We have science centres and exhibition halls asking for a small walking robot in the shape of a scorpion, claws in front and tail arched over the back. They run the shows themselves and pay for their own repairs, so their technicians must be able to replace any single broken piece with ordinary hand tools. Visitors should see how it works, and they like to pose the claws by hand. It has to walk forward at about a metre a minute or better, turn both ways, and notice a hand or a lamp in front of it. It works indoors, on smooth floors and on short carpet.

At rest it must fit a storage box of 340 x 180 x 220 mm (length, width, height) and weigh under 1 kg. A show day asks for 0.6 hours of running on a charge, from a 7.4 V two-cell lithium pack, because that is what their chargers take. Their add-on sensors fasten with M3 screws at 10 mm pitch, and the head should carry up to 50 g of them. People will pick it up by whatever sticks out, so lifting it by a claw or by the tail, with a jolt of twice its weight, mustn't bend anything for good. Children touch it too: no sharp points or raw edges.

Plan on 200 a year. It's a middle-priced product: not a toy, but a centre should be able to buy two. We're a small sheet-metal shop. There is no money for moulds or press tools at this volume, and assembly is one person at a bench with hand tools.

---

**How few motors can walk and turn**

The mass limit decides the layout. A six-legged walker usually has two or three servos per leg. A standard metal-geared servo with its horn weighs about 54 g, so twelve weigh 0.65 kg, and frame, board and pack would take the robot past 1 kg. One motor with cranks is light, but it can't turn both ways.

I choose three servos. Each pair of legs is one rigid arch. The front and rear arches yaw about vertical axes and the middle one rolls about the body's length. Rolling the middle arch by 10° pushes one middle foot down about 11 mm and tips the body onto that foot and the two end feet of the other side. Yawing the end arches then carries the body forward on this tripod. Swinging them on a tripod and returning them one at a time on all six feet turns it.

With the feet 70 mm out and a swing of 16° each way, the geometry gives 2 x 70 x sin 16° = 39 mm a stride. I count on 34 mm after slip. At 1.6 s a stride that is 21 mm/s, or 1.3 m a minute.

**What the servos must hold**

With 50 g on the head the robot weighs 0.91 kg. Half of that on one middle foot is 4.5 N. Rolled down, this foot stands about 66 mm from the roll axis: 0.30 N m. I rate a servo at a third of its stall torque. A 0.9 N m servo is then good for 0.30 N m, which leaves nothing for the sliding of the feet, so the roll axis gets a 1.6 N m servo, rated 0.53. An end foot carries about 2.2 N. Dragged at a friction of 1 and 70 mm out, it asks 0.15 N m. Returning in a turn, an arch drags both feet under up to half the weight: 0.31 N m for 0.3 s, but 0.14 rms over the cycle. So the 0.9 N m type suits both yaw axes.

The yaw servos hang under their cradles, with the underside of the ears 27.5 mm above the floor. A low case reaches 20 mm below that and leaves 7.5 mm under the case. A full-depth case of 26.7 mm would leave 0.8 mm, and carpet would catch it. The leads of both servos hang to about 4 mm, and must be tied higher if it catches them. The roll servo stands on end with its shaft pointing back, and its lower end passes 1.7 mm over the front servo's cap. It takes up the length between the front and middle arches, so these axes are 82 mm apart and the rear pair 61 mm.

Each arch hangs on its servo's output shaft alone. A second bearing under each yaw axis would relieve the shaft, but there is no height for it. So the servo is a wearing part that the technician replaces, and its life is to be tested.

**A frame of plates**

Moulded parts are out, since there are no moulds, and milled ones waste metal. Laser-cut and bent sheet suits the shop, shows its working and takes M3 screws anywhere. I use 5052-H32 aluminium, which bends at a 2 mm radius in 2 mm thickness. All 69 plates, of 18 shapes, are tumbled to take off the edge and then anodised. Symmetry keeps the shapes few: one jaw serves four places and one thigh twelve.

The spine is two bent cradles for the yaw servos between two flat rails, with the roll cradle standing between the rails' posts. Each servo window ends 0.75 mm from the bends, which would distort it. So it is cut undersize and milled after bending, with the web screwed flat through two holes 53 mm apart.

A leg is two triangles of thigh, bowed blade and slotted shank, one on each flange of a hip channel. On a yaw horn sits an angle, and a foot on the hip channel stands on the angle's floor, so contact sets the arch level and not the play of its screws. The middle arch is screwed to a hood that four screws clamp on the roll horn. Hoods of the same shape carry the head sensor in front and cover the battery behind.

Where no spanner reaches, nuts are clinched into the sheet. In the legs and the tail, plates whose friction sets an angle are clamped metal on metal, and nylon sleeves only keep plates apart.

**The handles nobody asked for**

A claw will be used as a handle. Held out level by one claw, the robot's mass sits some 114 mm behind the wrist. Twice 0.86 kg is 16.9 N, so the wrist sees 1.9 N m. A 3 mm arm, 12 mm wide with a 3.2 mm hole, has a section modulus of 13.2 mm³, which gives 146 MPa against a yield of 193, or about 155 as the mass also lies 42 mm to the wrist's side. In 2 mm it would see about 325 MPa and stay bent. So the arm is 3 mm thick.

The jaws turn stiffly on the wrist screw under a wave washer, and a second screw in an arc slot ends their swing at 34° inward and 13° outward. Driven jaws would cost more servos for a movement that visitors want to make themselves.

The tail is pairs of plates that step inward from the rear cradle to the sting. Aluminium spacers carry the joints of its arcs.

**Power, board and leads**

A 650 mAh pack at 7.4 V holds 4.8 Wh, or 8 W over 0.6 h. At the working torques I expect near 5 W in the servos, before converter losses and the board. The three servos stall at 1.5 + 1.5 + 2.1 = 5.1 A, inside the 6 A of the board's regulator.

The controller lies open on the middle hood. One sensor board looks ahead from the head. A second sits on a strip fixed under the left claw arm, so posing the jaws never pulls its lead. Each lead that crosses a driven joint flexes in a free bend. The servo and battery leads are clipped down before they reach the controller, so that they don't work at their plugs.

**Building and repairing it**

The yaw cradles get their servos first, centred under power, then go between the rails. Claws follow, then the rear, middle and front arches in that order, so that a driver has a straight way to each hood's screws. The tail, battery and leads come last. Repairs go backward through the same steps with a cross-head driver, a 2 mm hex key and a 5.5 mm spanner, pliers for the round threaded posts, and side cutters for the two cable ties on the rail.

**Against the brief**

- Box: met. At most 304 mm long with the claws at their longest, 159 mm wide with the middle arch level, and 192 mm high.
- Mass under 1 kg: met on paper at 0.86 kg, to be weighed.
- A metre a minute: 1.3 expected, to be tested on both floors.
- Turning: about 15° in a 3 s cycle expected, to be tested.
- Noticing a hand or a lamp: to be tested.
- 0.6 h on a 7.4 V pack: the voltage is met, the running time is to be tested.
- 50 g on the head: the roll servo holds it, at 0.30 of 0.53 N m standing and 0.37 rms walking on carpet. A free M3 row at 10 mm pitch is missed on top of the head: the head's own sensor takes two of the three holes and its board partly covers the third, so an add-on there has to share the sensor's screws, made longer. The hood's front face has free holes 9.9 mm apart, and each claw arm has two at 10 mm. An add-on at 10 mm pitch fits the upper two holes of the face as they are: two M3 screws in 3.2 mm holes have 0.2 mm of play between them, and it needs 0.1. The horn bracket partly covers the lower two. The row stays open: the hood needs one of its own, or the buyer's consent.
- Lifting by claw or tail: the arm holds by calculation. The tail's two arcs see some 20 MPa lifted upright; held out sideways they bend flatwise, which is still to be worked out. The whole path is to be proved by a lift. Gripped by a single jaw and held level, a 2 mm jaw would be at its yield. So the jaws are 3 mm thick as well, which gives 193 x (2/3)² = 86 MPa for 13 g more. The gap between a claw's two jaws is 1 mm: with 2 mm the 25 mm wrist and stop screws would end 0.5 mm inside the left claw's nuts, and the next length would hang down where carpet can catch it.
- No sharp points or raw edges: met on the plates, by tumbling and by 4 mm corners on the tips of jaws and sting. On the open controller three unused servo headers would show bare pins: each is capped with a servo plug that has no lead. Missed under its overhanging edges and the sensor boards, where solder tails stand out 1.4 mm: they must be trimmed and covered.
- Repair by hand tools: met, except that a clinched nut is replaced with its plate, and a soldered part with its board. Whether these may count as one piece is to be asked of the buyer.
- Posing the claws: each jaw turns 47° between its stops. Whether its friction suits a hand and holds in walking is to be tested.
- Assembly with hand tools: missed at the clinched nuts, which need a press. The shop must provide one.
- Price: not costed. Parts and hours are to be worked out for 200 a year.

Some tight spots stay open. At their widest the claws pass the front legs by only 1.8 mm at full yaw. A child's finger caught there, some 56 mm from the yaw axis, would be pressed with about 0.9 / 0.056 = 16 N by a 3 mm edge, so the controller cuts the front yaw servo's power when it stalls; whether carpet sets this off by mistake has to be tested. If so, the jaws must be cut back to clear a finger. The feet slide at every roll, with short torque peaks that I estimate at 0.75 N m on carpet, above the roll servo's rating but under its stall. There is no brake, so the robot holds its stance only under power. Changing the pack means opening its strap and a tie and taking out one clip screw.

design.py (build123d, millimetres) builds the pieces and their assembly, and ends with product, the parts list, where each made piece names the folder of its shop programs. Part 1 of 2:

FILE: design.py
"""Scorpion walker: three rigid leg arches on three servos, in perforated aluminium sheet."""
import math
from collections import defaultdict

from build123d import *


# Sheet and hole grid
T = 2
BEND_R = 2
HOLE = 3.2  # clearance for M3
GRID = 10
EDGE = 5  # hole centre to plate edge
CORNER = 2
SLEEVE_R = 3  # sleeves, spacers and posts
CLINCH_HOLE, CLINCH_D, CLINCH_H, CLINCH_SHANK = 4.2, 6.3, 1.5, 0.9  # M3 self-clinching nuts, where no spanner reaches

# Servos: standard footprint and 25-tooth spline; low-profile ones yaw the end arches, and a strong one of full depth rolls the middle arch
SERVO_L, SERVO_W = 40.4, 20
SERVO_UP, SERVO_BEVEL = 10, 3  # case above the underside of the ears; the sloped ends of a yaw servo's gear cap
SERVO_DOWN, ROLL_SERVO_DOWN = 20, 26.7  # case below the underside of the ears
SERVO_MID = 10.1  # output axis to the middle of the case
EARS_L, EAR_T, EAR_HOLE = 54.5, 2.5, 4.4
EAR_PITCH = (49.5, 10)
COLLAR_D, COLLAR_H = 13, 1.6
SPLINE_D, SPLINE_TEETH, SPLINE_TOP, SPLINE_TAP = 5.9, 25, 15.4, 4.8
LEAD_UP = 4  # the lead leaves the short end this far above the floor
OUTPUT_SEAT = 4  # the output shaft's bearing in the gear cap
HORN_D, HORN_T, HORN_H, HUB_D, HORN_TOP = 20, 3, 4.5, 9, 16.5  # the usual 25T aluminium disc
HORN_R = 7  # four M3 holes on the 14 mm circle
HORN_PITCH = HORN_R * math.sqrt(2)
HORN_SCREW_HOLE = 6  # the head of the centre screw is the pilot of what sits on a horn
WINDOW, WINDOW_R = (41, 20.5), 2  # for a standard 40 x 20 servo
NOTCH, NOTCH_R = (2, 5), 1.5  # lets the roll servo's lead through the window
FIXTURE_PITCH = 53  # two holes by which a cradle's web is screwed flat while its window is milled

# Axes: the head points to -x
FRONT_X, MIDDLE_X, REAR_X = -74, 8, 69
CRADLE_Z = 32  # top of the yaw cradles; their servos hang under it by the ears
EAR_Z = CRADLE_Z - T - EAR_T
HIP_Z = 59  # row of hip screws
ROLL_Z = 69.5  # the roll servo's lower end passes over the front servo
YAW_POSE = 16
YAW_RANGE, ROLL_RANGE = 20, 12  # each way from the neutral stance
ROLL_STEP = 10  # lifts one side's end feet in walking

# Spine
CRADLE_W, CRADLE_H = 30, 22
CRADLE_HOLES = [-22 + GRID * k for k in range(7)]  # along the flange, from the servo's axis
CRADLE_ROWS = (10, 18)  # under the top face
CRADLE_NUTS = [CRADLE_HOLES[k] for k in (0, 2, 3, 4, 6)]  # in the upper row
RAIL_Z = CRADLE_Z - CRADLE_ROWS[0]
ROLL_WEB, ROLL_FLANGE = (-21, 41), (-14, 34)  # from the roll axis downward
ROLL_SHOULDER = 10  # the flange's top edge falls by this much
ROLL_HOLES, ROLL_ROW = (-1, 9, 19, 29), 12
ROLL_CLIP, ROLL_NUTS = ROLL_HOLES[1], ROLL_HOLES[2:]  # for the lead clip and for the rails
RAIL_RISE = 8
RAIL_SLOTS = ((0.03, 0.38), (0.51, 0.86))  # shares of the rail's slope, from its crest

# Leg arch; places are (outward, up) from the outer hip screw
HIP_W, HIP_H, HIP_ROW = 20, 16, 11
HIP_Y = 30
HOOD_SCREW_Y = GRID
HIP_WINDOW, HIP_WINDOW_R, HIP_WEB = (16.6, 8.8), 3, 10  # through both bends, for the roll horn's screws and the battery strap
BRACKET_L, BRACKET_HOLE = 30, 3.8  # the wide holes let the channel's foot come down on the bracket's floor
THIGH_L, THIGH_ANGLE = 34, 39
KNEE = Vector(THIGH_L, 0).rotate(Axis.Z, THIGH_ANGLE)
ELBOW = Vector(35, -27)
ANKLE = Vector(40, -49)
BLADE_BOW, BLADE_W = 8, 13
SPUR, SPUR_R = Vector(-1, 7), 2.5  # the blade's point above the knee
BLADE_HOLES, BLADE_SLOTS = (0, 0.14, 0.48, 0.82, 1), ((0.26, 0.36), (0.6, 0.7))  # shares of the bow, from the knee
SHANK_W, SHANK_SLOT, FOOT_W, FOOT_R = 15, 5, 10, 3
SHANK_WIDEST, SHANK_SLOT_ENDS, SHANK_HOLE = 0.35, (0.27, 0.7), 0.93  # shares of the way from hip to elbow
SHIN_SLOTS, SHIN_SLOT_L, SHIN_SLOT_LEAN = (0.3, 0.62), 6, -25  # shares of the way from elbow to ankle
HOOD_W, HOOD_H, HOOD_TOP = 30, 39, 89
HOOD_HOLES = (15, 25, 35)  # from the front face
HOOD_PIERCING = (11, 13)  # in the front face: outward, and down from the top

# Claws
ANGLE_L, ANGLE_LEG, ANGLE_ROW = 20, 15, 10
ARM_Y, ARM_Z = CRADLE_W / 2 + ANGLE_ROW, RAIL_Z - ANGLE_ROW + T
ARM_L, ARM_SPLAY = 37, 27  # jaws at any setting clear the front legs at full swing
ARM_T, WRIST_W = 3, 12  # held out level by one claw, the robot at twice its weight stresses the arm to 146 MPa of the 193 at which it yields
WRIST = Vector(GRID, 0) + Vector(ARM_L, 0).rotate(Axis.Z, ARM_SPLAY)
JAW_LIFT, JAW_T, JAW_GAP = 8, 3, 1  # held out level by one jaw, the robot at twice its weight stresses it to 86 MPa; a wider gap would need longer screws
JAW_TURN = (-34, 13)  # outward from straight ahead
STOP_R, WAVE_T = 8, 0.5  # stop screw, in line with the arm, and wave washers
STOP = Vector(STOP_R, 0).rotate(Axis.Z, ARM_SPLAY)
JAW_POSE = {"left lower jaw": -31, "left upper jaw": -31, "right lower jaw": 4, "right upper jaw": 11}
JAW_ROW = 7
JAW_OUTLINE = [(-4, -4.5, 4), (40, -4.5, 6), (45, 7, 10), (54, 11, 4), (52, 20, 4), (37, 17, 10), (25, 26, 6), (9, 22.5, 6), (-7, 6, 4)]
JAW_ROWS, JAW_TIP_HOLE = ((0, 15, 25, 35), (20, 30, 40), (15, 25, 35)), (48, 14.5)
CLAW_SENSOR, CLAW_SENSOR_AIM = Vector(37, -3), -25  # its front screw, from the wrist. It is fixed to the arm, so that setting the jaws never moves its cable

# Tail; places are (x, z)
TAIL_CENTRE, TAIL_R = Vector(61, 82), 72
TAIL_W, TAIL_STEP, TAIL_HOLES = 13, 8, 9  # holes every 8 degrees
TAIL_START = -28
TAIL_TOP = TAIL_START + (TAIL_HOLES - 3) * TAIL_STEP  # where the upper arcs begin
TAIL_KNEE = Vector(118, 36)
TAIL_UPPER_GAP = 10
STING, THROAT = Vector(39, 149), Vector(18, 1)  # the neck bends at its throat, behind the sting's first screw
STING_HOLES = [(0, 0), (1, 13), (-30, 24)]
STING_OUTLINE = [(2, -6, 6), (16, -4, 4), (15, 8, 6), (2, 24, 10), (-9, 31, 8), (-26, 30, 14), (-48, 45, 4), (-53, 37, 4), (-19, 8, 30)]
STING_PIERCING = [(-44, 37), (-37, 31), (-17, 25), (-6, 20), (-17, 13), (-8, 7), (9, 4)]

# Electrics
PCB_T = 1.6
BOARD_W, BOARD_ENDS = 62, (-35, 40)  # along the spine; near and far edge
POSTS, POST_H = (50, 40), 4  # self-clinching standoffs in the deck
DECK_HOLES = (6, 5)
SENSOR_SOCKETS = [(-17 + 13 * k, -31) for k in range(4)]
SERVO_HEADERS = [(4 + 3 * k, 29) for k in range(6)]
POWER_SOCKET = (-23.5, 27)  # between its two pins
PH_PITCH, HEADER_PITCH, XT30_PITCH = 2, 2.54, 5  # JST PH, servo plug, XT30
PH_BODY, PH_CAVITY, PH_FLOOR = (9.9, 4.5, 6), (8.8, 3.5), 1.5
PH_PIN, HEADER_PIN, XT30_PIN = 0.5, 0.64, 1.5
PH_DRILL, HEADER_DRILL, XT30_DRILL, LUG_DRILL = 0.75, 1, 1.9, 1
PH_PLUG_L, BOOT_L, BOOT_LAP = 6.5, 3, 1.5
BOOT_NOSE, BOOT_LEAN = 9, 30  # the angled boot leads its cable down and forward, past the middle knee
HEADER_BASE, SERVO_PLUG_L = 2.5, 14
XT30_BODY, XT30_WALL, XT30_GRIP, XT30_PLUG_L = (9.9, 9, 5.2), 0.7, 5, 9
XT30_MOUTH, LUG_AHEAD, LUG_PITCH, LUG_PIN = 13.1, 10, 11, 0.8  # XT30PW-M: mouth and anchor lugs, ahead of the pins
SOLDER_TAIL = 3
SENSOR_ENDS, SENSOR_W = (-10, 22), 18  # from the front screw
SENSOR_LIFT, CLAW_SENSOR_LIFT = 8, 3  # over the head; over the strip under the claw
SENSOR_EYE, SENSOR_PINS = -7, 16
EYE_BODY, EYE_PITCH = (5, 9, 5), 2
SWITCH_AT = (28.5, -9)  # on the rear edge, away from all leads, with its lever beyond the edge
SWITCH_BODY, SWITCH_LEVER, SWITCH_TRAVEL = (8.6, 4.5, 4.4), (2, 4, 1.5), 2  # right-angle slide switch
SWITCH_PITCH, SWITCH_LEGS, SWITCH_DRILL, LEG_DRILL = 2, 8.2, 0.9, 1.5
BATTERY, BATTERY_AT, BATTERY_DRAW = (30, 50, 12), (5.5, -6), 29  # on free foam, 3 mm are left under the hood for the 1 mm strap
BATTERY_R, FILM_RIM = 2, 3  # the shrink film laps round each end
PAD_T, PAD_SQUEEZE, HOOD_PAD = 2, 0.5, (8, 8, 3)  # foam under the pack, and in front of it on each side of the strap
STRAP_W, STRAP_T, STRAP_ROOM = 10, 1, 1.5  # hook-and-loop strap under the hood, and its room to each pad

# Clips and ties hold each lead on both sides of the joint that it crosses
CLIP_D, CLIP_W, CLIP_T, CLIP_BEND, CLIP_HOLE = 4, 10, 1.2, 1, 4.4  # P-clip
CLIP_REACH, CLIP_END = 8, 5  # from its bore to the screw, and on to the legs' end
CLIP_LEGS, CLIP_TURN = 2 * CLIP_T + 0.2, {-1: 30, 1: 0}
LEAD_CLIP_LIFT, LEAD_CLIP_TURN = 4, -10  # on the roll cradle: a sleeve keeps the front and rear leads off the flange's edge
BUNDLE_D, BUNDLE_CLIP_TURN = 5, 90  # holds all three servo leads at the controller's front edge
POWER_POST, POWER_POST_H, POWER_CLIP_TURN = (-5, 45), 10, -120  # on a tongue of the deck: the battery lead's clip, beside its plug
PACK_POST_H, PACK_TIE_H = 20, 18  # on the rear hip channel: the battery lead is tied to it, inboard of the knee
RAIL_TIES = (0.2, 0.6)  # shares of the far rail's slope: the rear servo's lead is tied through its slots
TIE_W, TIE_T, TIE_HEAD = 2.5, 1, (5, 3.6, 4.7)

# Between their clips the leads lie in free bends, with slack for each joint's whole range; places are (x, y, z)
# Free lengths across the joints: battery 71, front and rear servo 54 and 52, roll servo 42, claw sensor 112
SENSOR_CABLE, SERVO_CORE, BATTERY_CORE = 4, 1.3, 2
HEAD_WAY = [(-27, 19, 106), (-22, 28, 149), (-19, -2, 176), (-22, -28, 179), (-20, -43, 152), (8, -33, 120)]
CLAW_WAY = [(-111, -52, 21), (-95, -49, 21)]  # along the arm, inside the front leg's sweep
FLANK_WAY = [(-39, -27, 26), (-25, -34, 43), (-17, -45, 67), (-12, -47, 88)]
FRONT_WAY = [(-93, 5, 9), (-96, 18, 6), (-88, 34, 7), (-81, 38, 16), (-45, 30, 27), (-44, 23, 48)]
REAR_WAY = [(45, 6, 6), (38, 16, 9), (32, 20, 21), (-33, 20, 33), (-42, 21, 41)]  # along the far rail
RISE_WAY = [(-41, 19, 86), (-31, 14, 96)]  # the front and rear leads, one on the other across the roll joint
ROLL_WAY = [(-40, 3, 91), (-29, 7, 97)]
FRONT_LOOP = [(6, 13, 106), (12, 18, 119), (21, 25, 122)]
REAR_LOOP = [(11, 10, 106), (28, 8, 114), (31, 15, 124), (30, 24, 123)]
ROLL_LOOP = [(14, 10, 104), (43, 10, 108), (45, 19, 120), (37, 26, 121)]
PACK_BEND, BATTERY_BOW, PLUG_BEND = (57, 25, 81), (51, 33, 117), (0, 59, 102)  # the bow stands high over the knees, and inboard of them

UP = (Align.CENTER, Align.CENTER, Align.MIN)
HOOD_FACE = HIP_W / 2 + 2 * T  # ahead of a yaw axis
ROLL_HOOD_FACE = HIP_W / 2 + T
ROLL_EAR_X = MIDDLE_X - ROLL_HOOD_FACE - HORN_TOP
BRACKET_Z = EAR_Z + HORN_TOP
BRACKET_ROW = HIP_Z - BRACKET_Z
HIP_TOP = HIP_Z + HIP_ROW
HIP_FOOT = HIP_TOP - BRACKET_Z - T  # from the channel's top to the bracket's floor
BATTERY_Z = HIP_TOP + PAD_T - PAD_SQUEEZE


def bar(*ends):
    """A strip round a chain of (place, radius), with straight flanks."""
    with BuildSketch() as strip:
        for place, radius in ends:
            with Locations(Vector(place)):
                Circle(radius)
        for (a, ra), (b, rb) in zip(ends, ends[1:]):
            a, b = Vector(a), Vector(b)
            lean = math.degrees(math.acos((ra - rb) / (b - a).length))
            left, right = ((b - a).normalized().rotate(Axis.Z, turn) for turn in (lean, -lean))
            Polygon(a + right * ra, b + right * rb, b + left * rb, a + left * ra, align=None)
    return strip.sketch


def rounded(corners):
    """An outline through (x, y, radius), listed anticlockwise."""
    with BuildSketch() as outline:
        Polygon(*[(x, y) for x, y, _ in corners], align=None)
        for x, y, radius in corners:
            if radius:
                fillet(outline.vertices().sort_by_distance((x, y, 0))[0], radius)
    return outline.sketch


def section(width, height, sides=(-1, 1)):
    """A bent section across X: its base on z = 0, with a flange rising on each of these sides."""
    outer, half = BEND_R + T, width / 2
    right = [(half, 0, outer), (half, height, 0), (half - T, height, 0), (half - T, T, BEND_R)]
    left = [(-y, z, r) for y, z, r in reversed(right)]
    return Plane.YZ * rounded((right if 1 in sides else [(half, 0, 0), (half, T, 0)]) + left)


def polar(radius, angle):
    return Vector(radius, 0).rotate(Axis.Z, angle)


def tail_hole(angle):
    return TAIL_CENTRE + polar(TAIL_R, angle)


def flange_corners(part):
    return part.edges().filter_by(Axis.Y).group_by(Axis.Z)[-1]


def servo_opening():
    """The window, lead notch, ear holes and fixture holes of a cradle, whose +x is the servo's long end."""
    with BuildSketch() as opening:
        with Locations((SERVO_MID, 0)):
            RectangleRounded(*WINDOW, WINDOW_R)
            with GridLocations(*EAR_PITCH, 2, 2):
                Circle(HOLE / 2)
            with GridLocations(FIXTURE_PITCH, 0, 2, 1):
                Circle(HOLE / 2)
        with Locations((SERVO_MID - WINDOW[0] / 2, 0)):
            RectangleRounded(2 * NOTCH[0], NOTCH[1], NOTCH_R)
    return opening.sketch


def make_servo_cradle():
    start, end = CRADLE_HOLES[0] - EDGE, CRADLE_HOLES[-1] + EDGE
    with BuildPart() as cradle:
        extrude(Pos(start, 0) * section(CRADLE_W, CRADLE_H), end - start, dir=(1, 0, 0))
        fillet(flange_corners(cradle), CORNER)
        extrude(servo_opening(), T, mode=Mode.SUBTRACT)
        with BuildSketch(Plane.XZ):
            with Locations(*[(x, z) for x in CRADLE_HOLES for z in CRADLE_ROWS]):
                Circle(HOLE / 2)
            with Locations(*[(x, CRADLE_ROWS[0]) for x in CRADLE_NUTS]):
                Circle(CLINCH_HOLE / 2)
        extrude(amount=CRADLE_W / 2, both=True, mode=Mode.SUBTRACT)
    return cradle.part


def make_roll_cradle():
    top, bottom = ROLL_FLANGE
    with BuildPart() as cradle:
        extrude(Pos(top, 0) * section(CRADLE_W, CRADLE_H), bottom - top, dir=(1, 0, 0))
        with BuildSketch(Plane.XZ):
            Polygon((top, BEND_R + 2 * T), (top + ROLL_SHOULDER, CRADLE_H), (top, CRADLE_H), align=None)
            with Locations(*[(x, ROLL_ROW) for x in ROLL_HOLES]):
                Circle(HOLE / 2)
            with Locations(*[(x, ROLL_ROW) for x in (ROLL_CLIP, *ROLL_NUTS)]):
                Circle(CLINCH_HOLE / 2)
        extrude(amount=CRADLE_W / 2, both=True, mode=Mode.SUBTRACT)
        fillet(flange_corners(cradle), CORNER)
        with BuildSketch():  # tabs for the servo's ears
            with Locations((sum(ROLL_WEB) / 2, 0)):
                RectangleRounded(ROLL_WEB[1] - ROLL_WEB[0], SERVO_W, CORNER)
        extrude(amount=T)
        extrude(servo_opening(), T, mode=Mode.SUBTRACT)
    return cradle.part


RAIL_FRONT = [FRONT_X + x for x in CRADLE_HOLES[4:]]
RAIL_REAR = [REAR_X + x for x in CRADLE_NUTS[:3]]
RAIL_POST = [(ROLL_EAR_X - ROLL_ROW, ROLL_Z - down) for down in ROLL_NUTS]
RAIL_CREST, RAIL_FOOT = Vector(RAIL_POST[0][0] + GRID, RAIL_RISE), Vector(RAIL_REAR[0], 0)  # the ends of its slope


def make_spine_rail():
    post_x, post_top = RAIL_POST[0][0], RAIL_POST[0][1] - RAIL_Z
    with BuildPart() as rail:
        with BuildSketch():
            add(bar(((RAIL_FRONT[0], 0), EDGE), ((RAIL_FRONT[-1], 0), EDGE), (RAIL_CREST, EDGE + 1), (RAIL_FOOT, EDGE), ((RAIL_REAR[-1], 0), EDGE)))
            add(bar(((post_x, RAIL_RISE - 1), 2 * EDGE - 1), ((post_x, post_top), EDGE)))
            with Locations(*[(x, 0) for x in RAIL_FRONT + RAIL_REAR], *[(x, z - RAIL_Z) for x, z in RAIL_POST]):
                Circle(HOLE / 2, mode=Mode.SUBTRACT)
            for slot in RAIL_SLOTS:
                add(bar(*[(RAIL_CREST + (RAIL_FOOT - RAIL_CREST) * t, HOLE / 2) for t in slot]), mode=Mode.SUBTRACT)
        extrude(amount=T / 2, both=True)
    return rail.part


def make_horn_bracket():
    """An angle on a yaw horn. The hip channel stands on its floor, which sets the arch level, and is screwed to its upright."""
    width = HIP_W + 2 * T
    with BuildPart() as bracket:
        extrude(section(width, BRACKET_ROW + EDGE, sides=(-1,)), BRACKET_L / 2, both=True)
        fillet(flange_corners(bracket) + bracket.edges().filter_by(Axis.Z).group_by(Axis.Y)[-1], CORNER)
        with BuildSketch():
            Circle(HORN_SCREW_HOLE / 2)
            with GridLocations(2 * HORN_R, 0, 2, 1):
                Circle(HOLE / 2)
        extrude(amount=T, mode=Mode.SUBTRACT)
        with BuildSketch(Plane.XZ):
            with Locations((-HOOD_SCREW_Y, BRACKET_ROW), (HOOD_SCREW_Y, BRACKET_ROW)):
                Circle(BRACKET_HOLE / 2)
        extrude(amount=width / 2, mode=Mode.SUBTRACT)
    return bracket.part


def make_hip_channel():
    """Its top lies on z = 0. The hood is screwed to the flange at -y; the flange at +y runs on into a foot."""
    inner = HIP_W / 2 - T
    with BuildPart() as channel:
        extrude(section(HIP_W, HIP_H), HIP_Y + EDGE, both=True)
        fillet(flange_corners(channel), CORNER)
        with BuildSketch(Plane.XZ.offset(-inner)):  # the foot
            with Locations((0, HIP_FOOT)):
                RectangleRounded(BRACKET_L, HIP_FOOT - HIP_ROW, CORNER / 2, align=(Align.CENTER, Align.MAX))
        extrude(amount=-T)
        with BuildSketch():
            with Locations(*[(side * x, 0) for side in (-1, 1) for x in (HIP_Y - GRID, HIP_Y)]):
                Circle(HOLE / 2)
            with GridLocations(0, HIP_WEB + HIP_W, 1, 2):
                RectangleRounded(HIP_WINDOW[0], HIP_W, CORNER / 2)
        extrude(amount=BEND_R + T, mode=Mode.SUBTRACT)
        with BuildSketch(Plane.XZ):
            with Locations((0, HIP_WINDOW[1])):
                RectangleRounded(HIP_WINDOW[0], HIP_WINDOW[1] - T, HIP_WINDOW_R, align=(Align.CENTER, Align.MAX))
            with Locations((-HIP_Y, HIP_ROW), (HIP_Y, HIP_ROW)):
                Circle(HOLE / 2)
            with Locations((GRID - HIP_Y, HIP_ROW), (HIP_Y - GRID, HIP_ROW)):
                Circle(CLINCH_HOLE / 2)
        extrude(amount=HIP_W / 2, both=True, mode=Mode.SUBTRACT)
        with BuildSketch(Plane.XZ):
            with Locations((-HOOD_SCREW_Y, HIP_ROW), (HOOD_SCREW_Y, HIP_ROW)):
                Circle(CLINCH_HOLE / 2)
        extrude(amount=HIP_W / 2, mode=Mode.SUBTRACT)
    return channel.part


def make_hood():
    """Carries the head sensor or the controller, or covers the battery. Its top lies on z = 0 and its front face on y = 0."""
    shoulder, row, half = BEND_R + 2 * T, HOOD_TOP - HIP_Z, HOOD_W / 2
    with BuildPart() as hood:
        extrude(Pos(0, shoulder / 2) * section(shoulder, HOOD_H, sides=(-1,)), half, both=True)
        fillet(flange_corners(hood), CORNER)
        tip = Vector(0, HOOD_HOLES[-1])
        reach = Vector(half, shoulder) - tip
        flank = tip + reach.normalized().rotate(Axis.Z, math.degrees(math.acos(EDGE / reach.length))) * EDGE
        with BuildSketch():
            Polygon((-half, shoulder), (half, shoulder), flank, (-flank.X, flank.Y), align=None)
            with Locations(tip):
                Circle(EDGE)
            with Locations(*[(0, y) for y in HOOD_HOLES]):
                Circle(HOLE / 2, mode=Mode.SUBTRACT)
        extrude(amount=T)
        with BuildSketch(Plane.XZ):
            with Locations(*[(side * x, z) for side in (-1, 1) for x, z in ((HOOD_SCREW_Y, row), HOOD_PIERCING)]):
                Circle(HOLE / 2)
            with Locations((0, HOOD_TOP - ROLL_Z)):  # the seat of the roll horn
                Circle(HORN_SCREW_HOLE / 2)
                with GridLocations(HORN_PITCH, HORN_PITCH, 2, 2):
                    Circle(HOLE / 2)
        extrude(amount=-T, mode=Mode.SUBTRACT)
    return hood.part


def make_thigh():
    with BuildPart() as thigh:
        with BuildSketch():
            add(bar(((-GRID, 0), EDGE - 0.5), ((0, 0), EDGE + 1), (KNEE, EDGE)))
            with Locations((-GRID, 0), *[KNEE * (k / 3) for k in range(4)]):
                Circle(HOLE / 2, mode=Mode.SUBTRACT)
        extrude(amount=T / 2, both=True)
    return thigh.part


def make_leg_blade():
    """The bowed outer plate of a leg, from the knee screw down to the ankle screw."""
    ankle = ANKLE - KNEE
    out = ankle.normalized().rotate(Axis.Z, 90)
    middle = ankle / 2 + out * BLADE_BOW
    spine = Edge.make_three_point_arc((0, 0), middle, ankle)
    knee_edge, ankle_edge = ((spine % t).rotate(Axis.Z, 90) * EDGE for t in (0, 1))
    with BuildPart() as blade:
        with BuildSketch():
            with BuildLine():
                ThreePointArc(knee_edge, middle + out * BLADE_W / 2, ankle + ankle_edge)
                ThreePointArc(ankle + ankle_edge, ankle + (spine % 1) * EDGE, ankle - ankle_edge)
                ThreePointArc(ankle - ankle_edge, middle - out * BLADE_W / 2, -knee_edge)
                Line(-knee_edge, knee_edge)
            make_face()
            add(bar(((0, 0), EDGE), (SPUR, SPUR_R)))
            with Locations(*[spine @ t for t in BLADE_HOLES]):
                Circle(HOLE / 2, mode=Mode.SUBTRACT)
            for start, end in BLADE_SLOTS:
                SlotArc(spine.trim(start, end), SHANK_SLOT - 1, mode=Mode.SUBTRACT)
        extrude(amount=T / 2, both=True)
    return blade.part


def make_shank():
    """The slotted strut from the hip screw to the ankle screw; its end is the foot."""
    with BuildPart() as shank:
        with BuildSketch():
            add(bar(((0, 0), EDGE), (ELBOW * SHANK_WIDEST, SHANK_W / 2), (ELBOW, SHANK_W / 2 - 1), (ANKLE, FOOT_W / 2)))
            heel, toe, sole = ANKLE.X - FOOT_W / 2, ANKLE.X + FOOT_W / 2, -HIP_Z
            add(rounded([(heel, sole, FOOT_R), (toe, sole, FOOT_R), (toe, ANKLE.Y, 0), (heel, ANKLE.Y, 0)]))
            add(bar(*[(ELBOW * t, SHANK_SLOT / 2) for t in SHANK_SLOT_ENDS]), mode=Mode.SUBTRACT)
            Circle(CLINCH_HOLE / 2, mode=Mode.SUBTRACT)
            with Locations(ELBOW * SHANK_HOLE, ANKLE):
                Circle(HOLE / 2, mode=Mode.SUBTRACT)
            with Locations(*[ELBOW + (ANKLE - ELBOW) * t for t in SHIN_SLOTS]):
                SlotOverall(SHIN_SLOT_L, HOLE, rotation=SHIN_SLOT_LEAN, mode=Mode.SUBTRACT)
        extrude(amount=T / 2, both=True)
    return shank.part


def make_arm_angle():
    with BuildPart() as angle:
        extrude(Pos(0, ANGLE_LEG / 2) * section(ANGLE_LEG, ANGLE_LEG, sides=(-1,)), ANGLE_L / 2, both=True)
        fillet(flange_corners(angle) + angle.edges().filter_by(Axis.Z).group_by(Axis.Y)[-1], CORNER)
        for face, depth in ((Plane.XY, T), (Plane.XZ, -T)):
            with BuildSketch(face):
                with Locations((-GRID / 2, ANGLE_ROW), (GRID / 2, ANGLE_ROW)):
                    Circle(HOLE / 2)
            extrude(amount=depth, mode=Mode.SUBTRACT)
    return angle.part


def make_claw_arm():
    """Points along +x and splays toward +y. It widens toward the wrist, where it bends most when the robot is carried by a claw."""
    stop = WRIST + STOP
    with BuildPart() as arm:
        with BuildSketch():
            add(bar(((0, 0), EDGE), ((GRID, 0), EDGE), (WRIST, WRIST_W / 2), (stop, EDGE)))
            with Locations((0, 0), (GRID, 0), stop, *[WRIST - polar(GRID * k, ARM_SPLAY) for k in range(4)]):
                Circle(HOLE / 2, mode=Mode.SUBTRACT)
        extrude(amount=ARM_T / 2, both=True)
    return arm.part


SENSOR_SCREWS = [CLAW_SENSOR - polar(back, CLAW_SENSOR_AIM) for back in (0, GRID)]


def make_sensor_strip():
    """Lies under the left arm, on the wrist and stop screws, and carries the claw sensor beneath the jaws. Drawn about the wrist."""
    with BuildPart() as strip:
        with BuildSketch():
            add(bar(*[(place, EDGE) for place in (*SENSOR_SCREWS, STOP, (0, 0))]))
            with Locations((0, 0), STOP):
                Circle(HOLE / 2, mode=Mode.SUBTRACT)
            with Locations(*SENSOR_SCREWS):
                Circle(CLINCH_HOLE / 2, mode=Mode.SUBTRACT)
        extrude(amount=T / 2, both=True)
    return strip.part


def make_jaw():
    stop_arc = Edge.make_circle(STOP_R, start_angle=ARM_SPLAY - JAW_TURN[1], end_angle=ARM_SPLAY - JAW_TURN[0])
    with BuildPart() as jaw:
        with BuildSketch():
            add(rounded(JAW_OUTLINE))
            for row, holes in enumerate(JAW_ROWS):
                with Locations(*[(x, row * JAW_ROW) for x in holes]):
                    Circle(HOLE / 2, mode=Mode.SUBTRACT)
            with Locations(JAW_TIP_HOLE):
                Circle(HOLE / 2, mode=Mode.SUBTRACT)
            SlotArc(stop_arc, HOLE, mode=Mode.SUBTRACT)  # the stop screw ends the jaw's swing
        extrude(amount=JAW_T / 2, both=True)
    return jaw.part


TAIL_FOOT = [Vector(REAR_X + x, RAIL_Z) for x in CRADLE_HOLES[4:]]
ROOT_JOINT = [tail_hole(TAIL_START + TAIL_STEP * k) for k in (0, 1)]
TAIL_TIE = tail_hole(TAIL_START + 2 * TAIL_STEP)
ARC_JOINT = [tail_hole(TAIL_TOP + TAIL_STEP * k) for k in (1, 2)]
NECK_JOINT = [tail_hole(TAIL_TOP + TAIL_STEP * (TAIL_HOLES - k)) for k in (1, 2)]


def make_tail_root():
    origin = TAIL_FOOT[0]
    heel, knee, low, high = (p - origin for p in (TAIL_FOOT[-1], TAIL_KNEE, *ROOT_JOINT))
    with BuildPart() as root:
        with BuildSketch():
            add(bar(((0, 0), EDGE - 0.5), (heel, TAIL_W / 2), (knee, TAIL_W / 2), (low, TAIL_W / 2), (high, EDGE)))
            with Locations(*[p - origin for p in TAIL_FOOT], knee, low, high):
                Circle(HOLE / 2, mode=Mode.SUBTRACT)
        extrude(amount=T / 2, both=True)
    return root.part


def make_tail_arc():
    """Drawn about the centre of the tail's curl, with its first hole on +x."""
    span = TAIL_STEP * (TAIL_HOLES - 1)
    with BuildPart() as arc:
        with BuildSketch():
            SlotArc(Edge.make_circle(TAIL_R, start_angle=0, end_angle=span), TAIL_W)
            with PolarLocations(TAIL_R, TAIL_HOLES, 0, span, endpoint=True):
                Circle(HOLE / 2, mode=Mode.SUBTRACT)
        extrude(amount=T / 2, both=True)
    return arc.part


def make_tail_neck():
    near, far = (p - STING for p in NECK_JOINT)
    with BuildPart() as neck:
        with BuildSketch():
            add(bar((far, EDGE), (near, EDGE), (THROAT, EDGE + 0.5), (STING_HOLES[0], EDGE), (STING_HOLES[1], EDGE)))
            with Locations(far, near, (2 * GRID, THROAT.Y), *STING_HOLES[:2]):
                Circle(HOLE / 2, mode=Mode.SUBTRACT)
        extrude(amount=T / 2, both=True)
    return neck.part


def make_sting():
    with BuildPart() as sting:
        with BuildSketch():
            add(rounded(STING_OUTLINE))
            with Locations(*STING_HOLES, *STING_PIERCING):
                Circle(HOLE / 2, mode=Mode.SUBTRACT)
        extrude(amount=T / 2, both=True)
    return sting.part


def make_board_deck():
    with BuildPart() as deck:
        with BuildSketch():
            RectangleRounded(GRID * DECK_HOLES[0], GRID * DECK_HOLES[1], EDGE)
            add(bar(((POWER_POST[0], 0), EDGE), (POWER_POST, EDGE)))
            with GridLocations(GRID, GRID, *DECK_HOLES):
                Circle(HOLE / 2, mode=Mode.SUBTRACT)
            with Locations(POWER_POST):
                Circle(HOLE / 2, mode=Mode.SUBTRACT)
            with GridLocations(*POSTS, 2, 2):
                Circle(CLINCH_HOLE / 2, mode=Mode.SUBTRACT)
        extrude(amount=T / 2, both=True)
    return deck.part


def make_controller_board():
    with BuildPart() as board:
        with BuildSketch():
            with Locations((0, sum(BOARD_ENDS) / 2)):
                RectangleRounded(BOARD_W, BOARD_ENDS[1] - BOARD_ENDS[0], CORNER)
            with GridLocations(*POSTS, 2, 2):
                Circle(HOLE / 2, mode=Mode.SUBTRACT)
            with Locations(*SENSOR_SOCKETS), GridLocations(PH_PITCH, 0, 4, 1):
                Circle(PH_DRILL / 2, mode=Mode.SUBTRACT)
            with Locations(*SERVO_HEADERS), GridLocations(0, HEADER_PITCH, 1, 3):
                Circle(HEADER_DRILL / 2, mode=Mode.SUBTRACT)
            with Locations(POWER_SOCKET), GridLocations(XT30_PITCH, 0, 2, 1):
                Circle(XT30_DRILL / 2, mode=Mode.SUBTRACT)
            with Locations(Vector(POWER_SOCKET) + (0, LUG_AHEAD)), GridLocations(LUG_PITCH, 0, 2, 1):
                Circle(LUG_DRILL / 2, mode=Mode.SUBTRACT)
            for drill, pitch, count in ((SWITCH_DRILL, SWITCH_PITCH, 3), (LEG_DRILL, SWITCH_LEGS, 2)):
                with Locations(SWITCH_AT), GridLocations(0, pitch, 1, count):
                    Circle(drill / 2, mode=Mode.SUBTRACT)
        extrude(amount=PCB_T)
    return board.part


def make_sensor_board():
    with BuildPart() as board:
        with BuildSketch():
            with Locations((sum(SENSOR_ENDS) / 2, 0)):
                RectangleRounded(SENSOR_ENDS[1] - SENSOR_ENDS[0], SENSOR_W, CORNER)
            with Locations((0, 0), (GRID, 0)):
                Circle(HOLE / 2, mode=Mode.SUBTRACT)
            for x, pitch in ((SENSOR_EYE, EYE_PITCH), (SENSOR_PINS, PH_PITCH)):
                with Locations((x, 0)), GridLocations(0, pitch, 1, 4):
                    Circle(PH_DRILL / 2, mode=Mode.SUBTRACT)
        extrude(amount=PCB_T)
    return board.part


# Bought parts


def spline():
    with BuildSketch() as teeth:
        Polygon(*[polar(SPLINE_D / 2 - 0.3 * (k % 2), k * 180 / SPLINE_TEETH) for k in range(2 * SPLINE_TEETH)], align=None)
    return teeth.sketch


def make_servo_case(down=SERVO_DOWN, hung=True):
    """Motor, four spur stages, potentiometer and driver are inside. The ears lie on z = 0, and the long end points to +x.
    A yaw servo is hung under its cradle by plain ears; the roll servo's ears are ribbed."""
    with BuildPart() as case:
        with BuildSketch(Plane.XY.offset(-down)):
            with Locations((SERVO_MID, 0)):
                RectangleRounded(SERVO_L, SERVO_W, 1.5)
        extrude(amount=SERVO_UP + down)
        fillet(case.edges().group_by(Axis.Z)[-1], 1)
        if hung:
            with BuildSketch(Plane.XZ):
                with Locations((SERVO_MID, SERVO_UP)), GridLocations(SERVO_L, 0, 2, 1):
                    RegularPolygon(SERVO_BEVEL, 4)
            extrude(amount=SERVO_W / 2, both=True, mode=Mode.SUBTRACT)
        for seam in (-2, 5 - down):  # between gear cap, middle and floor
            with BuildSketch(Plane.XY.offset(seam)):
                with Locations((SERVO_MID, 0)):
                    Rectangle(SERVO_L + 1, SERVO_W + 1)
                    RectangleRounded(SERVO_L - 0.5, SERVO_W - 0.5, 1.25, mode=Mode.SUBTRACT)
            extrude(amount=0.3, mode=Mode.SUBTRACT)
        with BuildSketch():
            with Locations((SERVO_MID, 0)):
                RectangleRounded(EARS_L, SERVO_W, 1.5)
                with GridLocations(*EAR_PITCH, 2, 2):
                    Circle(EAR_HOLE / 2, mode=Mode.SUBTRACT)
                    Rectangle(EAR_HOLE + 1, 1.2, mode=Mode.SUBTRACT)
        extrude(amount=EAR_T)
        if not hung:
            with BuildSketch(Plane.XZ):
                with Locations((SERVO_MID, EAR_T)):
                    Trapezoid(EARS_L - 1, 2, 17, align=(Align.CENTER, Align.MIN))
            extrude(amount=0.7, both=True)
        with Locations((0, 0, SERVO_UP)):
            Cylinder(COLLAR_D / 2, COLLAR_H, align=UP)
            with Locations((8, 0)):
                Cylinder(5, COLLAR_H, align=UP)
        with Locations((0, 0, SERVO_UP + COLLAR_H)):
            Hole(SPLINE_D / 2 + 0.05, OUTPUT_SEAT)
        with Locations((SERVO_MID, 0, -down)), GridLocations(SERVO_L - 6, SERVO_W - 6, 2, 2):
            Cylinder(2, 1.4, align=UP, mode=Mode.SUBTRACT)  # the four case screws, with their sunk cross heads
        with Locations((SERVO_MID, 0, 0.2 - down)), GridLocations(SERVO_L - 6, SERVO_W - 6, 2, 2):
            Cylinder(1.7, 1.2, align=UP)
            Box(2, 0.5, 0.8, align=UP, mode=Mode.SUBTRACT)
            Box(0.5, 2, 0.8, align=UP, mode=Mode.SUBTRACT)
        with Locations((SERVO_MID - SERVO_L / 2, 0, LEAD_UP - down)):
            Box(2, 4.6, 1.9, mode=Mode.SUBTRACT)
    return case.part


def make_servo_output():
    collar = SERVO_UP + COLLAR_H
    with BuildPart() as output:
        with Locations((0, 0, collar - OUTPUT_SEAT)):
            Cylinder(SPLINE_D / 2, OUTPUT_SEAT, align=UP)
        extrude(Pos(0, 0, collar) * spline(), SPLINE_TOP - collar)
        with Locations((0, 0, SPLINE_TOP)):
            Hole(1.5, SPLINE_TAP)
    return output.part


def make_servo_horn():
    with BuildPart() as horn:
        with Locations((0, 0, HORN_TOP - HORN_T)):
            Cylinder(HORN_D / 2, HORN_T, align=UP)
        chamfer(horn.edges().filter_by(GeomType.CIRCLE), 0.3)
        with Locations((0, 0, HORN_TOP - HORN_H)):
            Cylinder(HUB_D / 2, HORN_H, align=UP)
        extrude(spline(), SPLINE_TOP, mode=Mode.SUBTRACT)
        with Locations((0, 0, HORN_TOP)):
            Hole(HOLE / 2)
            with PolarLocations(HORN_R, 4):
                Hole(1.5)
    return horn.part


def ph_housing():
    """A JST PH shroud with its key slot, open toward +z."""
    with BuildPart() as housing:
        Box(*PH_BODY, align=UP)
        with Locations((0, 0, PH_FLOOR)):
            Box(*PH_CAVITY, PH_BODY[2], align=UP, mode=Mode.SUBTRACT)
            with Locations((0, PH_BODY[1] / 2)):
                Box(4, 2, PH_BODY[2], align=UP, mode=Mode.SUBTRACT)
        with Locations((0, 0, PH_FLOOR)), GridLocations(PH_PITCH, 0, 4, 1):
            Cylinder(PH_PIN / 2, 3.5, align=UP)
    return housing.part


def make_sensor_socket():
    with BuildPart() as socket:
        add(ph_housing())
        with Locations((0, 0, -SOLDER_TAIL)), GridLocations(PH_PITCH, 0, 4, 1):
            Cylinder(PH_PIN / 2, SOLDER_TAIL, align=UP)
    return socket.part


SIDE_MOUTH = Plane((-1, 0, PH_BODY[1] / 2), x_dir=(0, 1, 0), z_dir=(1, 0, 0)).location


def make_side_socket():
    with BuildPart() as socket:
        add(SIDE_MOUTH * ph_housing())
        with Locations((0, 0, -SOLDER_TAIL)), GridLocations(0, PH_PITCH, 1, 4):
            Cylinder(PH_PIN / 2, SOLDER_TAIL, align=UP)
    return socket.part


ELBOW_OUTLET = Pos(0, 0, PH_PLUG_L + BOOT_L) * Rot(0, 0, -BOOT_LEAN) * Rot(90 + BOOT_LEAN, 0, 0) * Pos(0, 0, BOOT_NOSE)


def make_sensor_plug(angled=False):
    width, depth = (size - 0.1 for size in PH_CAVITY)
    with BuildPart() as plug:
        Box(width, depth, PH_PLUG_L, align=UP)
        with Locations((0, depth / 2)):
            Box(3.8, 1, PH_PLUG_L, align=UP)  # key
        if angled:  # this boot turns the cable down the robot's side
            with BuildSketch(Plane.XZ.offset(PH_BODY[1])):
                with Locations((0, PH_PLUG_L + BOOT_L)):
                    RectangleRounded(PH_BODY[0], 2 * (BOOT_L + BOOT_LAP), 2)
            extrude(amount=-1.5 * PH_BODY[1])
            with BuildSketch(Plane(ELBOW_OUTLET)):
                Circle((SENSOR_CABLE + 1) / 2)
            extrude(amount=-BOOT_NOSE)
        else:
            with BuildSketch(Plane.XY.offset(PH_PLUG_L - BOOT_LAP)):
                RectangleRounded(PH_BODY[0], PH_BODY[1], 1)
            with BuildSketch(Plane.XY.offset(PH_PLUG_L + BOOT_L)):
                RectangleRounded(SENSOR_CABLE + 1, SENSOR_CABLE + 0.4, SENSOR_CABLE / 2)
            loft()
        with GridLocations(PH_PITCH, 0, 4, 1):
            Cylinder(PH_PIN / 2 - 0.01, 4, align=UP, mode=Mode.SUBTRACT)
    return plug.part


def make_servo_header():
    with BuildPart() as header:
        Box(HEADER_BASE, 3 * HEADER_PITCH, HEADER_BASE, align=UP)
        with Locations((0, 0, -SOLDER_TAIL)), GridLocations(0, HEADER_PITCH, 1, 3):
            Cylinder(HEADER_PIN / 2, SOLDER_TAIL + HEADER_BASE + 6, align=UP)
    return header.part


def make_servo_plug():
    with BuildPart() as plug:
        Box(2.6, 7.9, SERVO_PLUG_L, align=UP)
        chamfer(plug.edges().filter_by(Axis.Z).group_by(Axis.X)[0], 0.6)  # plus is the middle pole, so a plug turned round does no harm
        with GridLocations(0, HEADER_PITCH, 1, 3):
            Cylinder(HEADER_PIN / 2 - 0.01, 7, align=UP, mode=Mode.SUBTRACT)
    return plug.part


def xt30_key(grow):
    """The XT30 outline across Y, square on one side and round on the other."""
    half, high = XT30_BODY[0] / 2 + grow, XT30_BODY[2] / 2 + grow
    return Plane.XZ * Pos(0, XT30_BODY[2] / 2) * rounded([(-half, -high, 0), (half, -high, high - 0.6), (half, high, high - 0.6), (-half, high, 0)])


def make_power_socket():
    """XT30PW-M: two bent pins behind the body, and an anchor lug on each side of it."""
    length, middle = XT30_BODY[1], XT30_BODY[2] / 2
    with BuildPart() as socket:
        with BuildSketch():
            with Locations((0, LUG_AHEAD)):
                SlotCenterToCenter(LUG_PITCH + 0.3, 2)
        extrude(amount=middle)
        extrude(Pos(0, XT30_MOUTH) * xt30_key(0), length, dir=(0, -1, 0))
        extrude(Pos(0, XT30_MOUTH) * xt30_key(-XT30_WALL), XT30_GRIP, dir=(0, -1, 0), mode=Mode.SUBTRACT)
        with Locations((0, 0, -SOLDER_TAIL)), GridLocations(XT30_PITCH, 0, 2, 1):
            Cylinder(XT30_PIN / 2, SOLDER_TAIL + middle, align=UP)
        with Locations((0, -XT30_PIN / 2, middle)), GridLocations(XT30_PITCH, 0, 2, 1):
            Box(XT30_PIN + 0.2, XT30_MOUTH - length + XT30_PIN, XT30_PIN, align=(Align.CENTER, Align.MIN, Align.CENTER))
        with Locations((0, LUG_AHEAD, -SOLDER_TAIL)), GridLocations(LUG_PITCH, 0, 2, 1):
            Cylinder(LUG_PIN / 2, SOLDER_TAIL, align=UP)
    return socket.part


def make_power_plug():
    with BuildPart() as plug:
        extrude(xt30_key(0), XT30_PLUG_L, dir=(0, 1, 0))
        extrude(xt30_key(0.01 - XT30_WALL), XT30_GRIP, dir=(0, -1, 0))
    return plug.part


def make_switch_body():
    """A slide switch on three pins and the two legs of its steel frame. Its lever points to -y and slides along x."""
    length, depth, height = SWITCH_BODY
    with BuildPart() as body:
        with Locations((0, 0, height / 2)):
            Box(length - 0.4, depth, height - 0.4)  # base
            with Locations((0, -0.4)):
                Box(length, depth - 0.8, height)  # frame
        with Locations((0, -depth / 2, height / 2)):
            Box(SWITCH_LEVER[0] + SWITCH_TRAVEL + 0.2, 2, SWITCH_LEVER[2] + 0.2, mode=Mode.SUBTRACT)
        for size, pitch, count in (((0.6, 0.4), SWITCH_PITCH, 3), ((0.3, 1.1), SWITCH_LEGS, 2)):
            with Locations((0, 0, -SOLDER_TAIL)), GridLocations(pitch, 0, count, 1):
                Box(*size, SOLDER_TAIL, align=UP)
    return body.part


def make_switch_lever():
    """Stands at "off"."""
    wide, out, thick = SWITCH_LEVER
    with BuildPart() as lever:
        with Locations((-SWITCH_TRAVEL / 2, -SWITCH_BODY[1] / 2 - out, SWITCH_BODY[2] / 2)):
            Box(wide, out + 0.95, thick, align=(Align.CENTER, Align.MIN, Align.CENTER))
    return lever.part


def make_sensor_eye():
    """An infrared diode and a phototransistor side by side, looking along -x."""
    with BuildPart() as eye:
        Box(*EYE_BODY, align=UP)
        chamfer(eye.edges().group_by(Axis.Z)[-1], 0.5)
        with Locations((-EYE_BODY[0] / 2, 0, EYE_BODY[2] / 2 - 0.2)), GridLocations(0, 2 * EYE_PITCH, 1, 2):
            Sphere(1.5)
        with Locations((0, 0, -SOLDER_TAIL)), GridLocations(0, EYE_PITCH, 1, 4):
            Cylinder(PH_PIN / 2, SOLDER_TAIL, align=UP)
    return eye.part


def make_battery():
    with BuildPart() as pack:
        Box(*BATTERY, align=UP)
        fillet(pack.edges(), BATTERY_R)
        with BuildSketch(Plane.XZ.offset(BATTERY[1] / 2 - 0.1), Plane.XZ.offset(-BATTERY[1] / 2 + 0.1)):
            with Locations((0, BATTERY[2] / 2)):
                RectangleRounded(BATTERY[0] - 2 * FILM_RIM, BATTERY[2] - 2 * FILM_RIM, BATTERY_R)
        extrude(amount=0.2, both=True, mode=Mode.SUBTRACT)
    return pack.part


def make_battery_pad():
    """Covers all of the hip channel that lies under the pack, and is notched for the strap."""
    with BuildPart() as pad:
        with BuildSketch():
            Rectangle(HIP_W, BATTERY[1])
            with Locations((0, -BATTERY_AT[1])), GridLocations(HIP_WEB + HIP_W, 0, 2, 1):
                Rectangle(HIP_W, STRAP_W + 2 * STRAP_ROOM, mode=Mode.SUBTRACT)
        extrude(amount=PAD_T)
    return pad.part


def make_hood_pad():
    with BuildPart() as pad:
        Box(*HOOD_PAD, align=UP)
    return pad.part


def strap_outline(grow):
    """Round the pack and the hip channel's web, so far off them. The channel's top lies on y = 0."""
    front, back = (BATTERY_AT[0] + side * (BATTERY[0] / 2 - BATTERY_R) for side in (-1, 1))
    low = BATTERY_Z - HIP_TOP + BATTERY_R
    high = low + BATTERY[2] - 2 * BATTERY_R
    corners = [((side * HIP_WEB / 2, -T), 0.03) for side in (-1, 1)] + [(place, BATTERY_R) for place in ((back, low), (back, high), (front, high), (front, low))]
    with BuildSketch() as outline:
        Polygon(*[place for place, _ in corners], align=None)
        add(bar(*[(place, radius + grow) for place, radius in corners + corners[:1]]))
    return outline.sketch


def make_battery_strap():
    """Its middle is stuck under the hip channel's web, so that it stays threaded. Its ends close on each other behind and under the pack."""
    with BuildPart() as strap:
        with BuildSketch():
            add(strap_outline(2 * STRAP_T))
            with Locations((HIP_W / 2, BATTERY_Z - HIP_TOP + BATTERY[2] - BATTERY_R)):
                Rectangle(BATTERY[0], BATTERY[0], align=(Align.MIN, Align.MAX), mode=Mode.INTERSECT)
            add(strap_outline(STRAP_T))
            add(strap_outline(0), mode=Mode.SUBTRACT)
        extrude(amount=STRAP_W / 2, both=True)
    return strap.part


def make_sleeve(length, bore=HOLE):
    with BuildPart() as sleeve:
        Cylinder(SLEEVE_R, length, align=UP)
        chamfer(sleeve.edges().filter_by(GeomType.CIRCLE), 0.2)
        Cylinder(bore / 2, length, align=UP, mode=Mode.SUBTRACT)
    return sleeve.part


def make_screw(length):
    """ISO 7045 M3."""
    with BuildPart() as screw:
        Cylinder(2.8, 2.4, align=UP)
        fillet(screw.edges().group_by(Axis.Z)[-1], 1.3)
        with Locations((0, 0, 1)):
            Box(3, 0.7, 2, align=UP, mode=Mode.SUBTRACT)
            Box(0.7, 3, 2, align=UP, mode=Mode.SUBTRACT)
        with Locations((0, 0, -length)):
            Cylinder(1.5, length, align=UP)
    return screw.part


def make_button_screw(length, flange=False):
    """ISO 7380 M3; part 2 has a flange, which bears on plastic."""
    with BuildPart() as screw:
        Cylinder(2.85, 1.65, align=UP)
        fillet(screw.edges().group_by(Axis.Z)[-1], 1.4)
        if flange:
            Cylinder(3.45, 0.6, align=UP)
        with BuildSketch(Plane.XY.offset(0.6)):
            RegularPolygon(1, 6, major_radius=False)
        extrude(amount=2, mode=Mode.SUBTRACT)
        with Locations((0, 0, -length)):
            Cylinder(1.5, length, align=UP)
    return screw.part


def make_lock_nut(flange=False):
    """ISO 10511 M3, with the collar of its nylon ring; the kind with a flange bears on plastic."""
    with BuildPart() as nut:
        with BuildSketch():
            RegularPolygon(2.75, 6, major_radius=False)
        extrude(amount=2.4)
        with Locations((0, 0, 2.4)):
            Cone(2.6, 2.2, 1.6, align=UP)
        if flange:
            Cylinder(3.75, 0.6, align=UP)
        Hole(1.5)
    return nut.part


def make_clinch_nut():
    with BuildPart() as nut:
        Cylinder(CLINCH_D / 2, CLINCH_H, align=UP)
        with Locations((0, 0, -CLINCH_SHANK)):
            Cylinder(CLINCH_HOLE / 2, CLINCH_SHANK, align=UP)
        Hole(1.5)
    return nut.part


def make_standoff():
    with BuildPart() as standoff:
        Cylinder(CLINCH_HOLE / 2, T + POST_H, align=UP)
        Hole(1.5)
    return standoff.part


def make_cable_clip(bore=CLIP_D):
    """The cable runs along y, and the screw stands at +x."""
    screw = bore / 2 + CLIP_REACH
    end = screw + CLIP_END
    r, b = bore / 2 + CLIP_T / 2, CLIP_BEND + CLIP_T / 2  # to the middle of the band: the loop, the upper leg's bend
    zl, zu = r + CLIP_T / 2, 1.5 * CLIP_T + 0.2
    fall = math.asin((zl - zu - b) / (r + b))
    xb = (r + b) * math.cos(fall)
    deg = math.degrees(fall)
    with BuildPart() as band:
        with BuildLine(Plane.XZ) as path:
            Line((end, CLIP_T / 2), (0, CLIP_T / 2))
            CenterArc((0, zl), r, -90, -270 - deg)
            CenterArc((xb, zu + b), b, 180 - deg, 90 + deg)
            Line((xb, zu), (end, zu))
        with BuildSketch(Plane(origin=(end, 0, CLIP_T / 2), x_dir=(0, 1, 0), z_dir=(-1, 0, 0))):
            Rectangle(CLIP_W, CLIP_T)
        sweep(path=path.line)
        with Locations((screw, 0)):
            Cylinder(CLIP_HOLE / 2, 10, mode=Mode.SUBTRACT)
        fillet(band.edges().filter_by(Axis.Z).group_by(Axis.X)[-1], 0.4 * CLIP_W)  # the legs' rounded ends
    return band.part


def tie_head():
    """The ratchet head of a cable tie stands on y = 0, with the tail cut flush in its slot."""
    with BuildPart() as head:
        with BuildSketch(Plane.XZ):
            RectangleRounded(TIE_HEAD[0], TIE_HEAD[2], TIE_T)
            Rectangle(2 * TIE_T, TIE_W + 0.6, mode=Mode.SUBTRACT)
            Rectangle(TIE_T, TIE_W)
        extrude(amount=-TIE_HEAD[1])
    return head.part

def make_cable_tie():
    """Round a servo lead and the strip of rail above a slot. The slot's edge lies on x = 0, and the rail's outer face on y = 0."""
    wide, high = EDGE + 1 - HOLE / 2, T + SERVO_CORE
    with BuildPart() as tie:
        with BuildSketch():
            with Locations((wide / 2, high / 2 - T)):
                RectangleRounded(wide + 2 * TIE_T, high + 2 * TIE_T, TIE_T)
                Rectangle(wide, high, mode=Mode.SUBTRACT)
        extrude(amount=TIE_W / 2, both=True)
        add(Pos(wide / 2, SERVO_CORE) * tie_head())
    return tie.part


def make_releasable_tie():
    """Round a post, and the two cores of the battery lead on its -x side."""
    held = [((0, 0), SLEEVE_R), *[((-SLEEVE_R - BATTERY_CORE / 2, side * BATTERY_CORE / 2), BATTERY_CORE / 2) for side in (1, -1)]]
    with BuildPart() as tie:
        with BuildSketch():
            add(bar(*[(place, radius + TIE_T) for place, radius in held + held[:1]]))
            add(bar(*(held + held[:1])), mode=Mode.SUBTRACT)
        extrude(amount=TIE_W / 2, both=True)
        add(Location((SLEEVE_R, 0), -90) * tie_head())
    return tie.part


def make_wave_washer():
    """DIN 137 M3, 1.1 high when free. It presses the jaws together, and is drawn flat"""
    with BuildPart() as washer:
        Cylinder(3.5, WAVE_T, align=UP)
        Hole(HOLE / 2)
    return washer.part


# Assembly: every call of fit is one step, in the order of the work.
# Screws that clamp only metal take 0.6 N m (1000 N); every joint whose friction sets an angle is of this kind.
# Screws through nylon sleeves, boards, clips or a servo's ears take 0.15 N m (12 MPa on a sleeve) more than their lock nut or patch drags.

X, Y, Z = Vector(1, 0, 0), Vector(0, 1, 0), Vector(0, 0, 1)
SIDES = (-1, 1)
places, bodies, joins = defaultdict(list), defaultdict(list), []


def at(origin, z_dir=Z, x_dir=None):
    x_dir = x_dir or (Y if abs(Vector(z_dir).X) > 0.9 else X)
    return Plane(Vector(origin), x_dir=x_dir, z_dir=z_dir).location


def heading(place):
    return Plane(place).z_dir


def fit(steps, body, piece, spots, way, travel=25):
    """Copies of a piece come to these places from that way; gives their names."""
    first = len(places[piece]) + 1
    places[piece] += spots
    names = [f"{piece}-{first + k}" for k in range(len(spots))]
    bodies[body] += names
    steps.append({"put": names, "from": list(way), "travel": travel})
    return names


def screws(steps, body, screw, heads, reach=2):
    """Screws along their own axes, with their heads at these places."""
    return fit(steps, body, screw, heads, heading(heads[0]), int(screw.split("x")[-1]) + reach)


def nuts(steps, body, nut, heads, grip):
    """The nuts of these screws, behind a stack of this thickness."""
    fit(steps, body, nut, [head * Pos(0, 0, -grip) * Rot(180, 0, 0) for head in heads], -heading(heads[0]), 7)


def bolt(steps, body, screw, nut, heads, grip):
    screws(steps, body, screw, heads)
    nuts(steps, body, nut, heads, grip)


def aside(steps, name, group, *moves):
    """A group that is built aside; these straight moves lead from its place outward."""
    steps += [{"group": name, "steps": group}, {"put": ["@" + name], "path": [list(move) for move in moves]}]


def fit_clinched(steps, body, piece, place, rows, *moves, kind="Clinch nut"):
    """A plate with its nuts, which are clinched into it row by row after anodising; inside a channel, over a horn anvil."""
    group = []
    plate, = fit(group, body, piece, [place], Z)
    for seats in rows:
        joins.extend([nut, plate, "press"] for nut in fit(group, body, kind, seats, heading(seats[0]) * (-1 if kind == "Standoff" else 1), 8))  # the sheet flows into the shank's undercut
    aside(steps, plate.lower(), group, *moves)


def fit_cradle(steps, piece, place, holes):
    """holes gives the (x, z) of the nuts in the flange on each side."""
    fit_clinched(steps, "spine", piece, place, [[place * at((x, side * (CRADLE_W / 2 - T), z), -Y * side) for x, z in holes[side]] for side in SIDES], Z * 25)


def screw_to_cradle(steps, side, holes):
    screws(steps, "spine", "Screw M3x6", [at((x, side * (CRADLE_W / 2 + T), z), Y * side) for x, z in holes])


def ear_holes(place, height):
    return [place * Pos(SERVO_MID + i * EAR_PITCH[0] / 2, j * EAR_PITCH[1] / 2, height) for i in SIDES for j in SIDES]


def fit_servo(steps, arch, kind, place, horn_turn, way):
    """A servo comes into its cradle from that way, and the horn goes on its spline; gives case and output."""
    turned = place * Rot(0, 0, horn_turn)
    unit = [fit([], body, f"{kind} {part}", [spot], way)[0] for body, part, spot in (("spine", "case", place), (arch, "output", turned))]
    steps.append({"put": unit, "from": list(way), "travel": 35})
    if way.dot(heading(place)) < 0:
        bolt(steps, "spine", "Screw M3x10", "Flange nut", ear_holes(place, EAR_T + T), EAR_T + T)
    else:
        bolt(steps, "spine", "Flange screw M3x10", "Lock nut", ear_holes(place, EAR_T), EAR_T + T)
    fit(steps, arch, "Servo horn", [turned], heading(place), 10)
    screws(steps, arch, "Button screw M3x5", [turned * Pos(0, 0, HORN_TOP)])
    return unit


def build_spine(steps):
    """Two cradles between two rails, with the arm angles; gives each end arch's servo."""
    servos = {}
    for arch, x in (("front arch", FRONT_X), ("rear arch", REAR_X)):
        group = []
        fit_cradle(group, "Servo cradle", at((x, 0, CRADLE_Z), -Z), dict.fromkeys(SIDES, [(hole, CRADLE_ROWS[0]) for hole in CRADLE_NUTS]))
        servos[arch] = fit_servo(group, arch, "Servo", Pos(x, 0, EAR_Z), YAW_POSE, -Z)
        aside(steps, arch + " servo", group, Z * 45)
    for side in SIDES:
        fit(steps, "spine", "Spine rail", [at((0, side * (CRADLE_W + T) / 2, RAIL_Z), -Y)], Y * side)
        screw_to_cradle(steps, side, [(x, RAIL_Z) for x in RAIL_FRONT[::2] + RAIL_REAR])
        fit(steps, "spine", "Arm angle", [at((FRONT_X + CRADLE_HOLES[2] + GRID / 2, side * CRADLE_W / 2, ARM_Z - T), Z, X * side)], Y * side)
        screw_to_cradle(steps, side, [(FRONT_X + hole, RAIL_Z) for hole in CRADLE_HOLES[2:4]])
    return servos


def build_arch(arch, frame):
    """A hip channel with two legs; each leg is two triangles of thigh, blade and shank.
    Each flange carries its own thighs and shanks on short screws, so nothing has to fit between the flanges. Every plate is screwed on,
    or threaded on the knee screw, before the next is taken up. The screws are tightened last, with the channel pressed down level
    over a flat plate, so that the play of every hole is taken up the way the weight will act."""
    steps, back = [], Plane(frame).x_dir
    inner, blade_x, outer = HIP_W / 2 - T, (HIP_W - T) / 2, HIP_W / 2 + T
    hip, root = Vector(0, 0), Vector(-GRID, 0)

    def spots(x, p, z_dir=None):
        return [frame * at((x, side * (HIP_Y + p.X), HIP_Z + p.Y), z_dir or X * side, Y * side) for side in SIDES]

    def thighs(face):
        fit(steps, arch, "Thigh", spots(face * (blade_x + T), hip), back * face)
        screws(steps, arch, "Screw M3x6", spots(face * outer, root, X * face))

    rows = [spots(face * inner, root, -X * face) for face in SIDES] + [hood_screws(frame, -inner, X)]
    fit_clinched(steps, arch, "Hip channel", frame * at((0, 0, HIP_TOP), -Z, Y), rows, Z * 25)
    thighs(-1)
    knees = spots(-outer, KNEE, -X)
    fit(steps, arch, "Leg blade", spots(-blade_x, KNEE), back)
    screws(steps, arch, "Screw M3x30", knees)
    fit(steps, arch, "Sleeve 16", spots(-inner, KNEE, X), back, 30)
    fit(steps, arch, "Leg blade", spots(blade_x, KNEE), back)
    thighs(1)
    nuts(steps, arch, "Lock nut", knees, 2 * outer)
    for face in SIDES:
        for shank, seat in zip(spots(face * (blade_x - T), hip), spots(face * (inner - T), hip, -X * face)):
            fit_clinched(steps, arch, "Shank", shank, [[seat]], -Z * 25)
        screws(steps, arch, "Screw M3x8", spots(face * outer, hip, X * face))
    fit(steps, arch, "Sleeve 12", spots(T - inner, ANKLE, X), -Z)
    bolt(steps, arch, "Screw M3x25", "Lock nut", spots(-HIP_W / 2, ANKLE, -X), HIP_W)
    return steps


def hood_screws(frame, x, way=-X):
    return [frame * at((x, side * HOOD_SCREW_Y, HIP_Z), way) for side in SIDES]


def fit_post(steps, body, piece, place):
    """A threaded post on a plate, screwed on from below."""
    fit(steps, body, piece, [place], Z)
    screws(steps, body, "Screw M3x6", [place * at((0, 0, -T), -Z)])


def fit_yaw_arch(steps, arch, frame, hood_steps):
    """The horn bracket, the arch standing on its floor, and the hood in front of both."""
    fit(steps, arch, "Horn bracket", [frame * at((0, 0, BRACKET_Z), Z, -Y)], Z)
    screws(steps, arch, "Button screw M3x6", [frame * Pos(0, side * HORN_R, BRACKET_Z + T) for side in SIDES])
    legs = build_arch(arch, frame)
    if arch == "rear arch":
        fit_post(legs, arch, "Pack post", frame * PACK_POST)
    aside(steps, arch, legs, Z * 90)
    hood = []
    fit(hood, arch, "Hood", [frame * at((-HOOD_FACE, 0, HOOD_TOP), -Z, Y)], Z)
    hood_steps(hood)
    aside(steps, arch + " hood", hood, -Plane(frame).x_dir * 60)
    screws(steps, arch, "Screw M3x8", hood_screws(frame, -HOOD_FACE))


def build_sensor(body, place):
    """A sensor board with its eye and socket; gives the steps and the place of its plug."""
    steps, top = [], place * Pos(0, 0, PCB_T)
    board, = fit(steps, body, "Sensor board", [place], Z)
    eye, = fit(steps, body, "Sensor eye", [top * Pos(SENSOR_EYE, 0)], Z)
    socket, = fit(steps, body, "Side socket", [top * Pos(SENSOR_PINS, 0)], Z)
    seat = top * Pos(SENSOR_PINS, 0) * SIDE_MOUTH * Pos(0, 0, PH_FLOOR)
    plug, = fit(steps, body, "Sensor plug", [seat], heading(seat), 8)
    joins.extend([[eye, board, "solder"], [socket, board, "solder"], [plug, socket, "press"]])  # the plug holds by its contacts and comes out by hand
    return steps, seat * Pos(0, 0, PH_PLUG_L + BOOT_L)
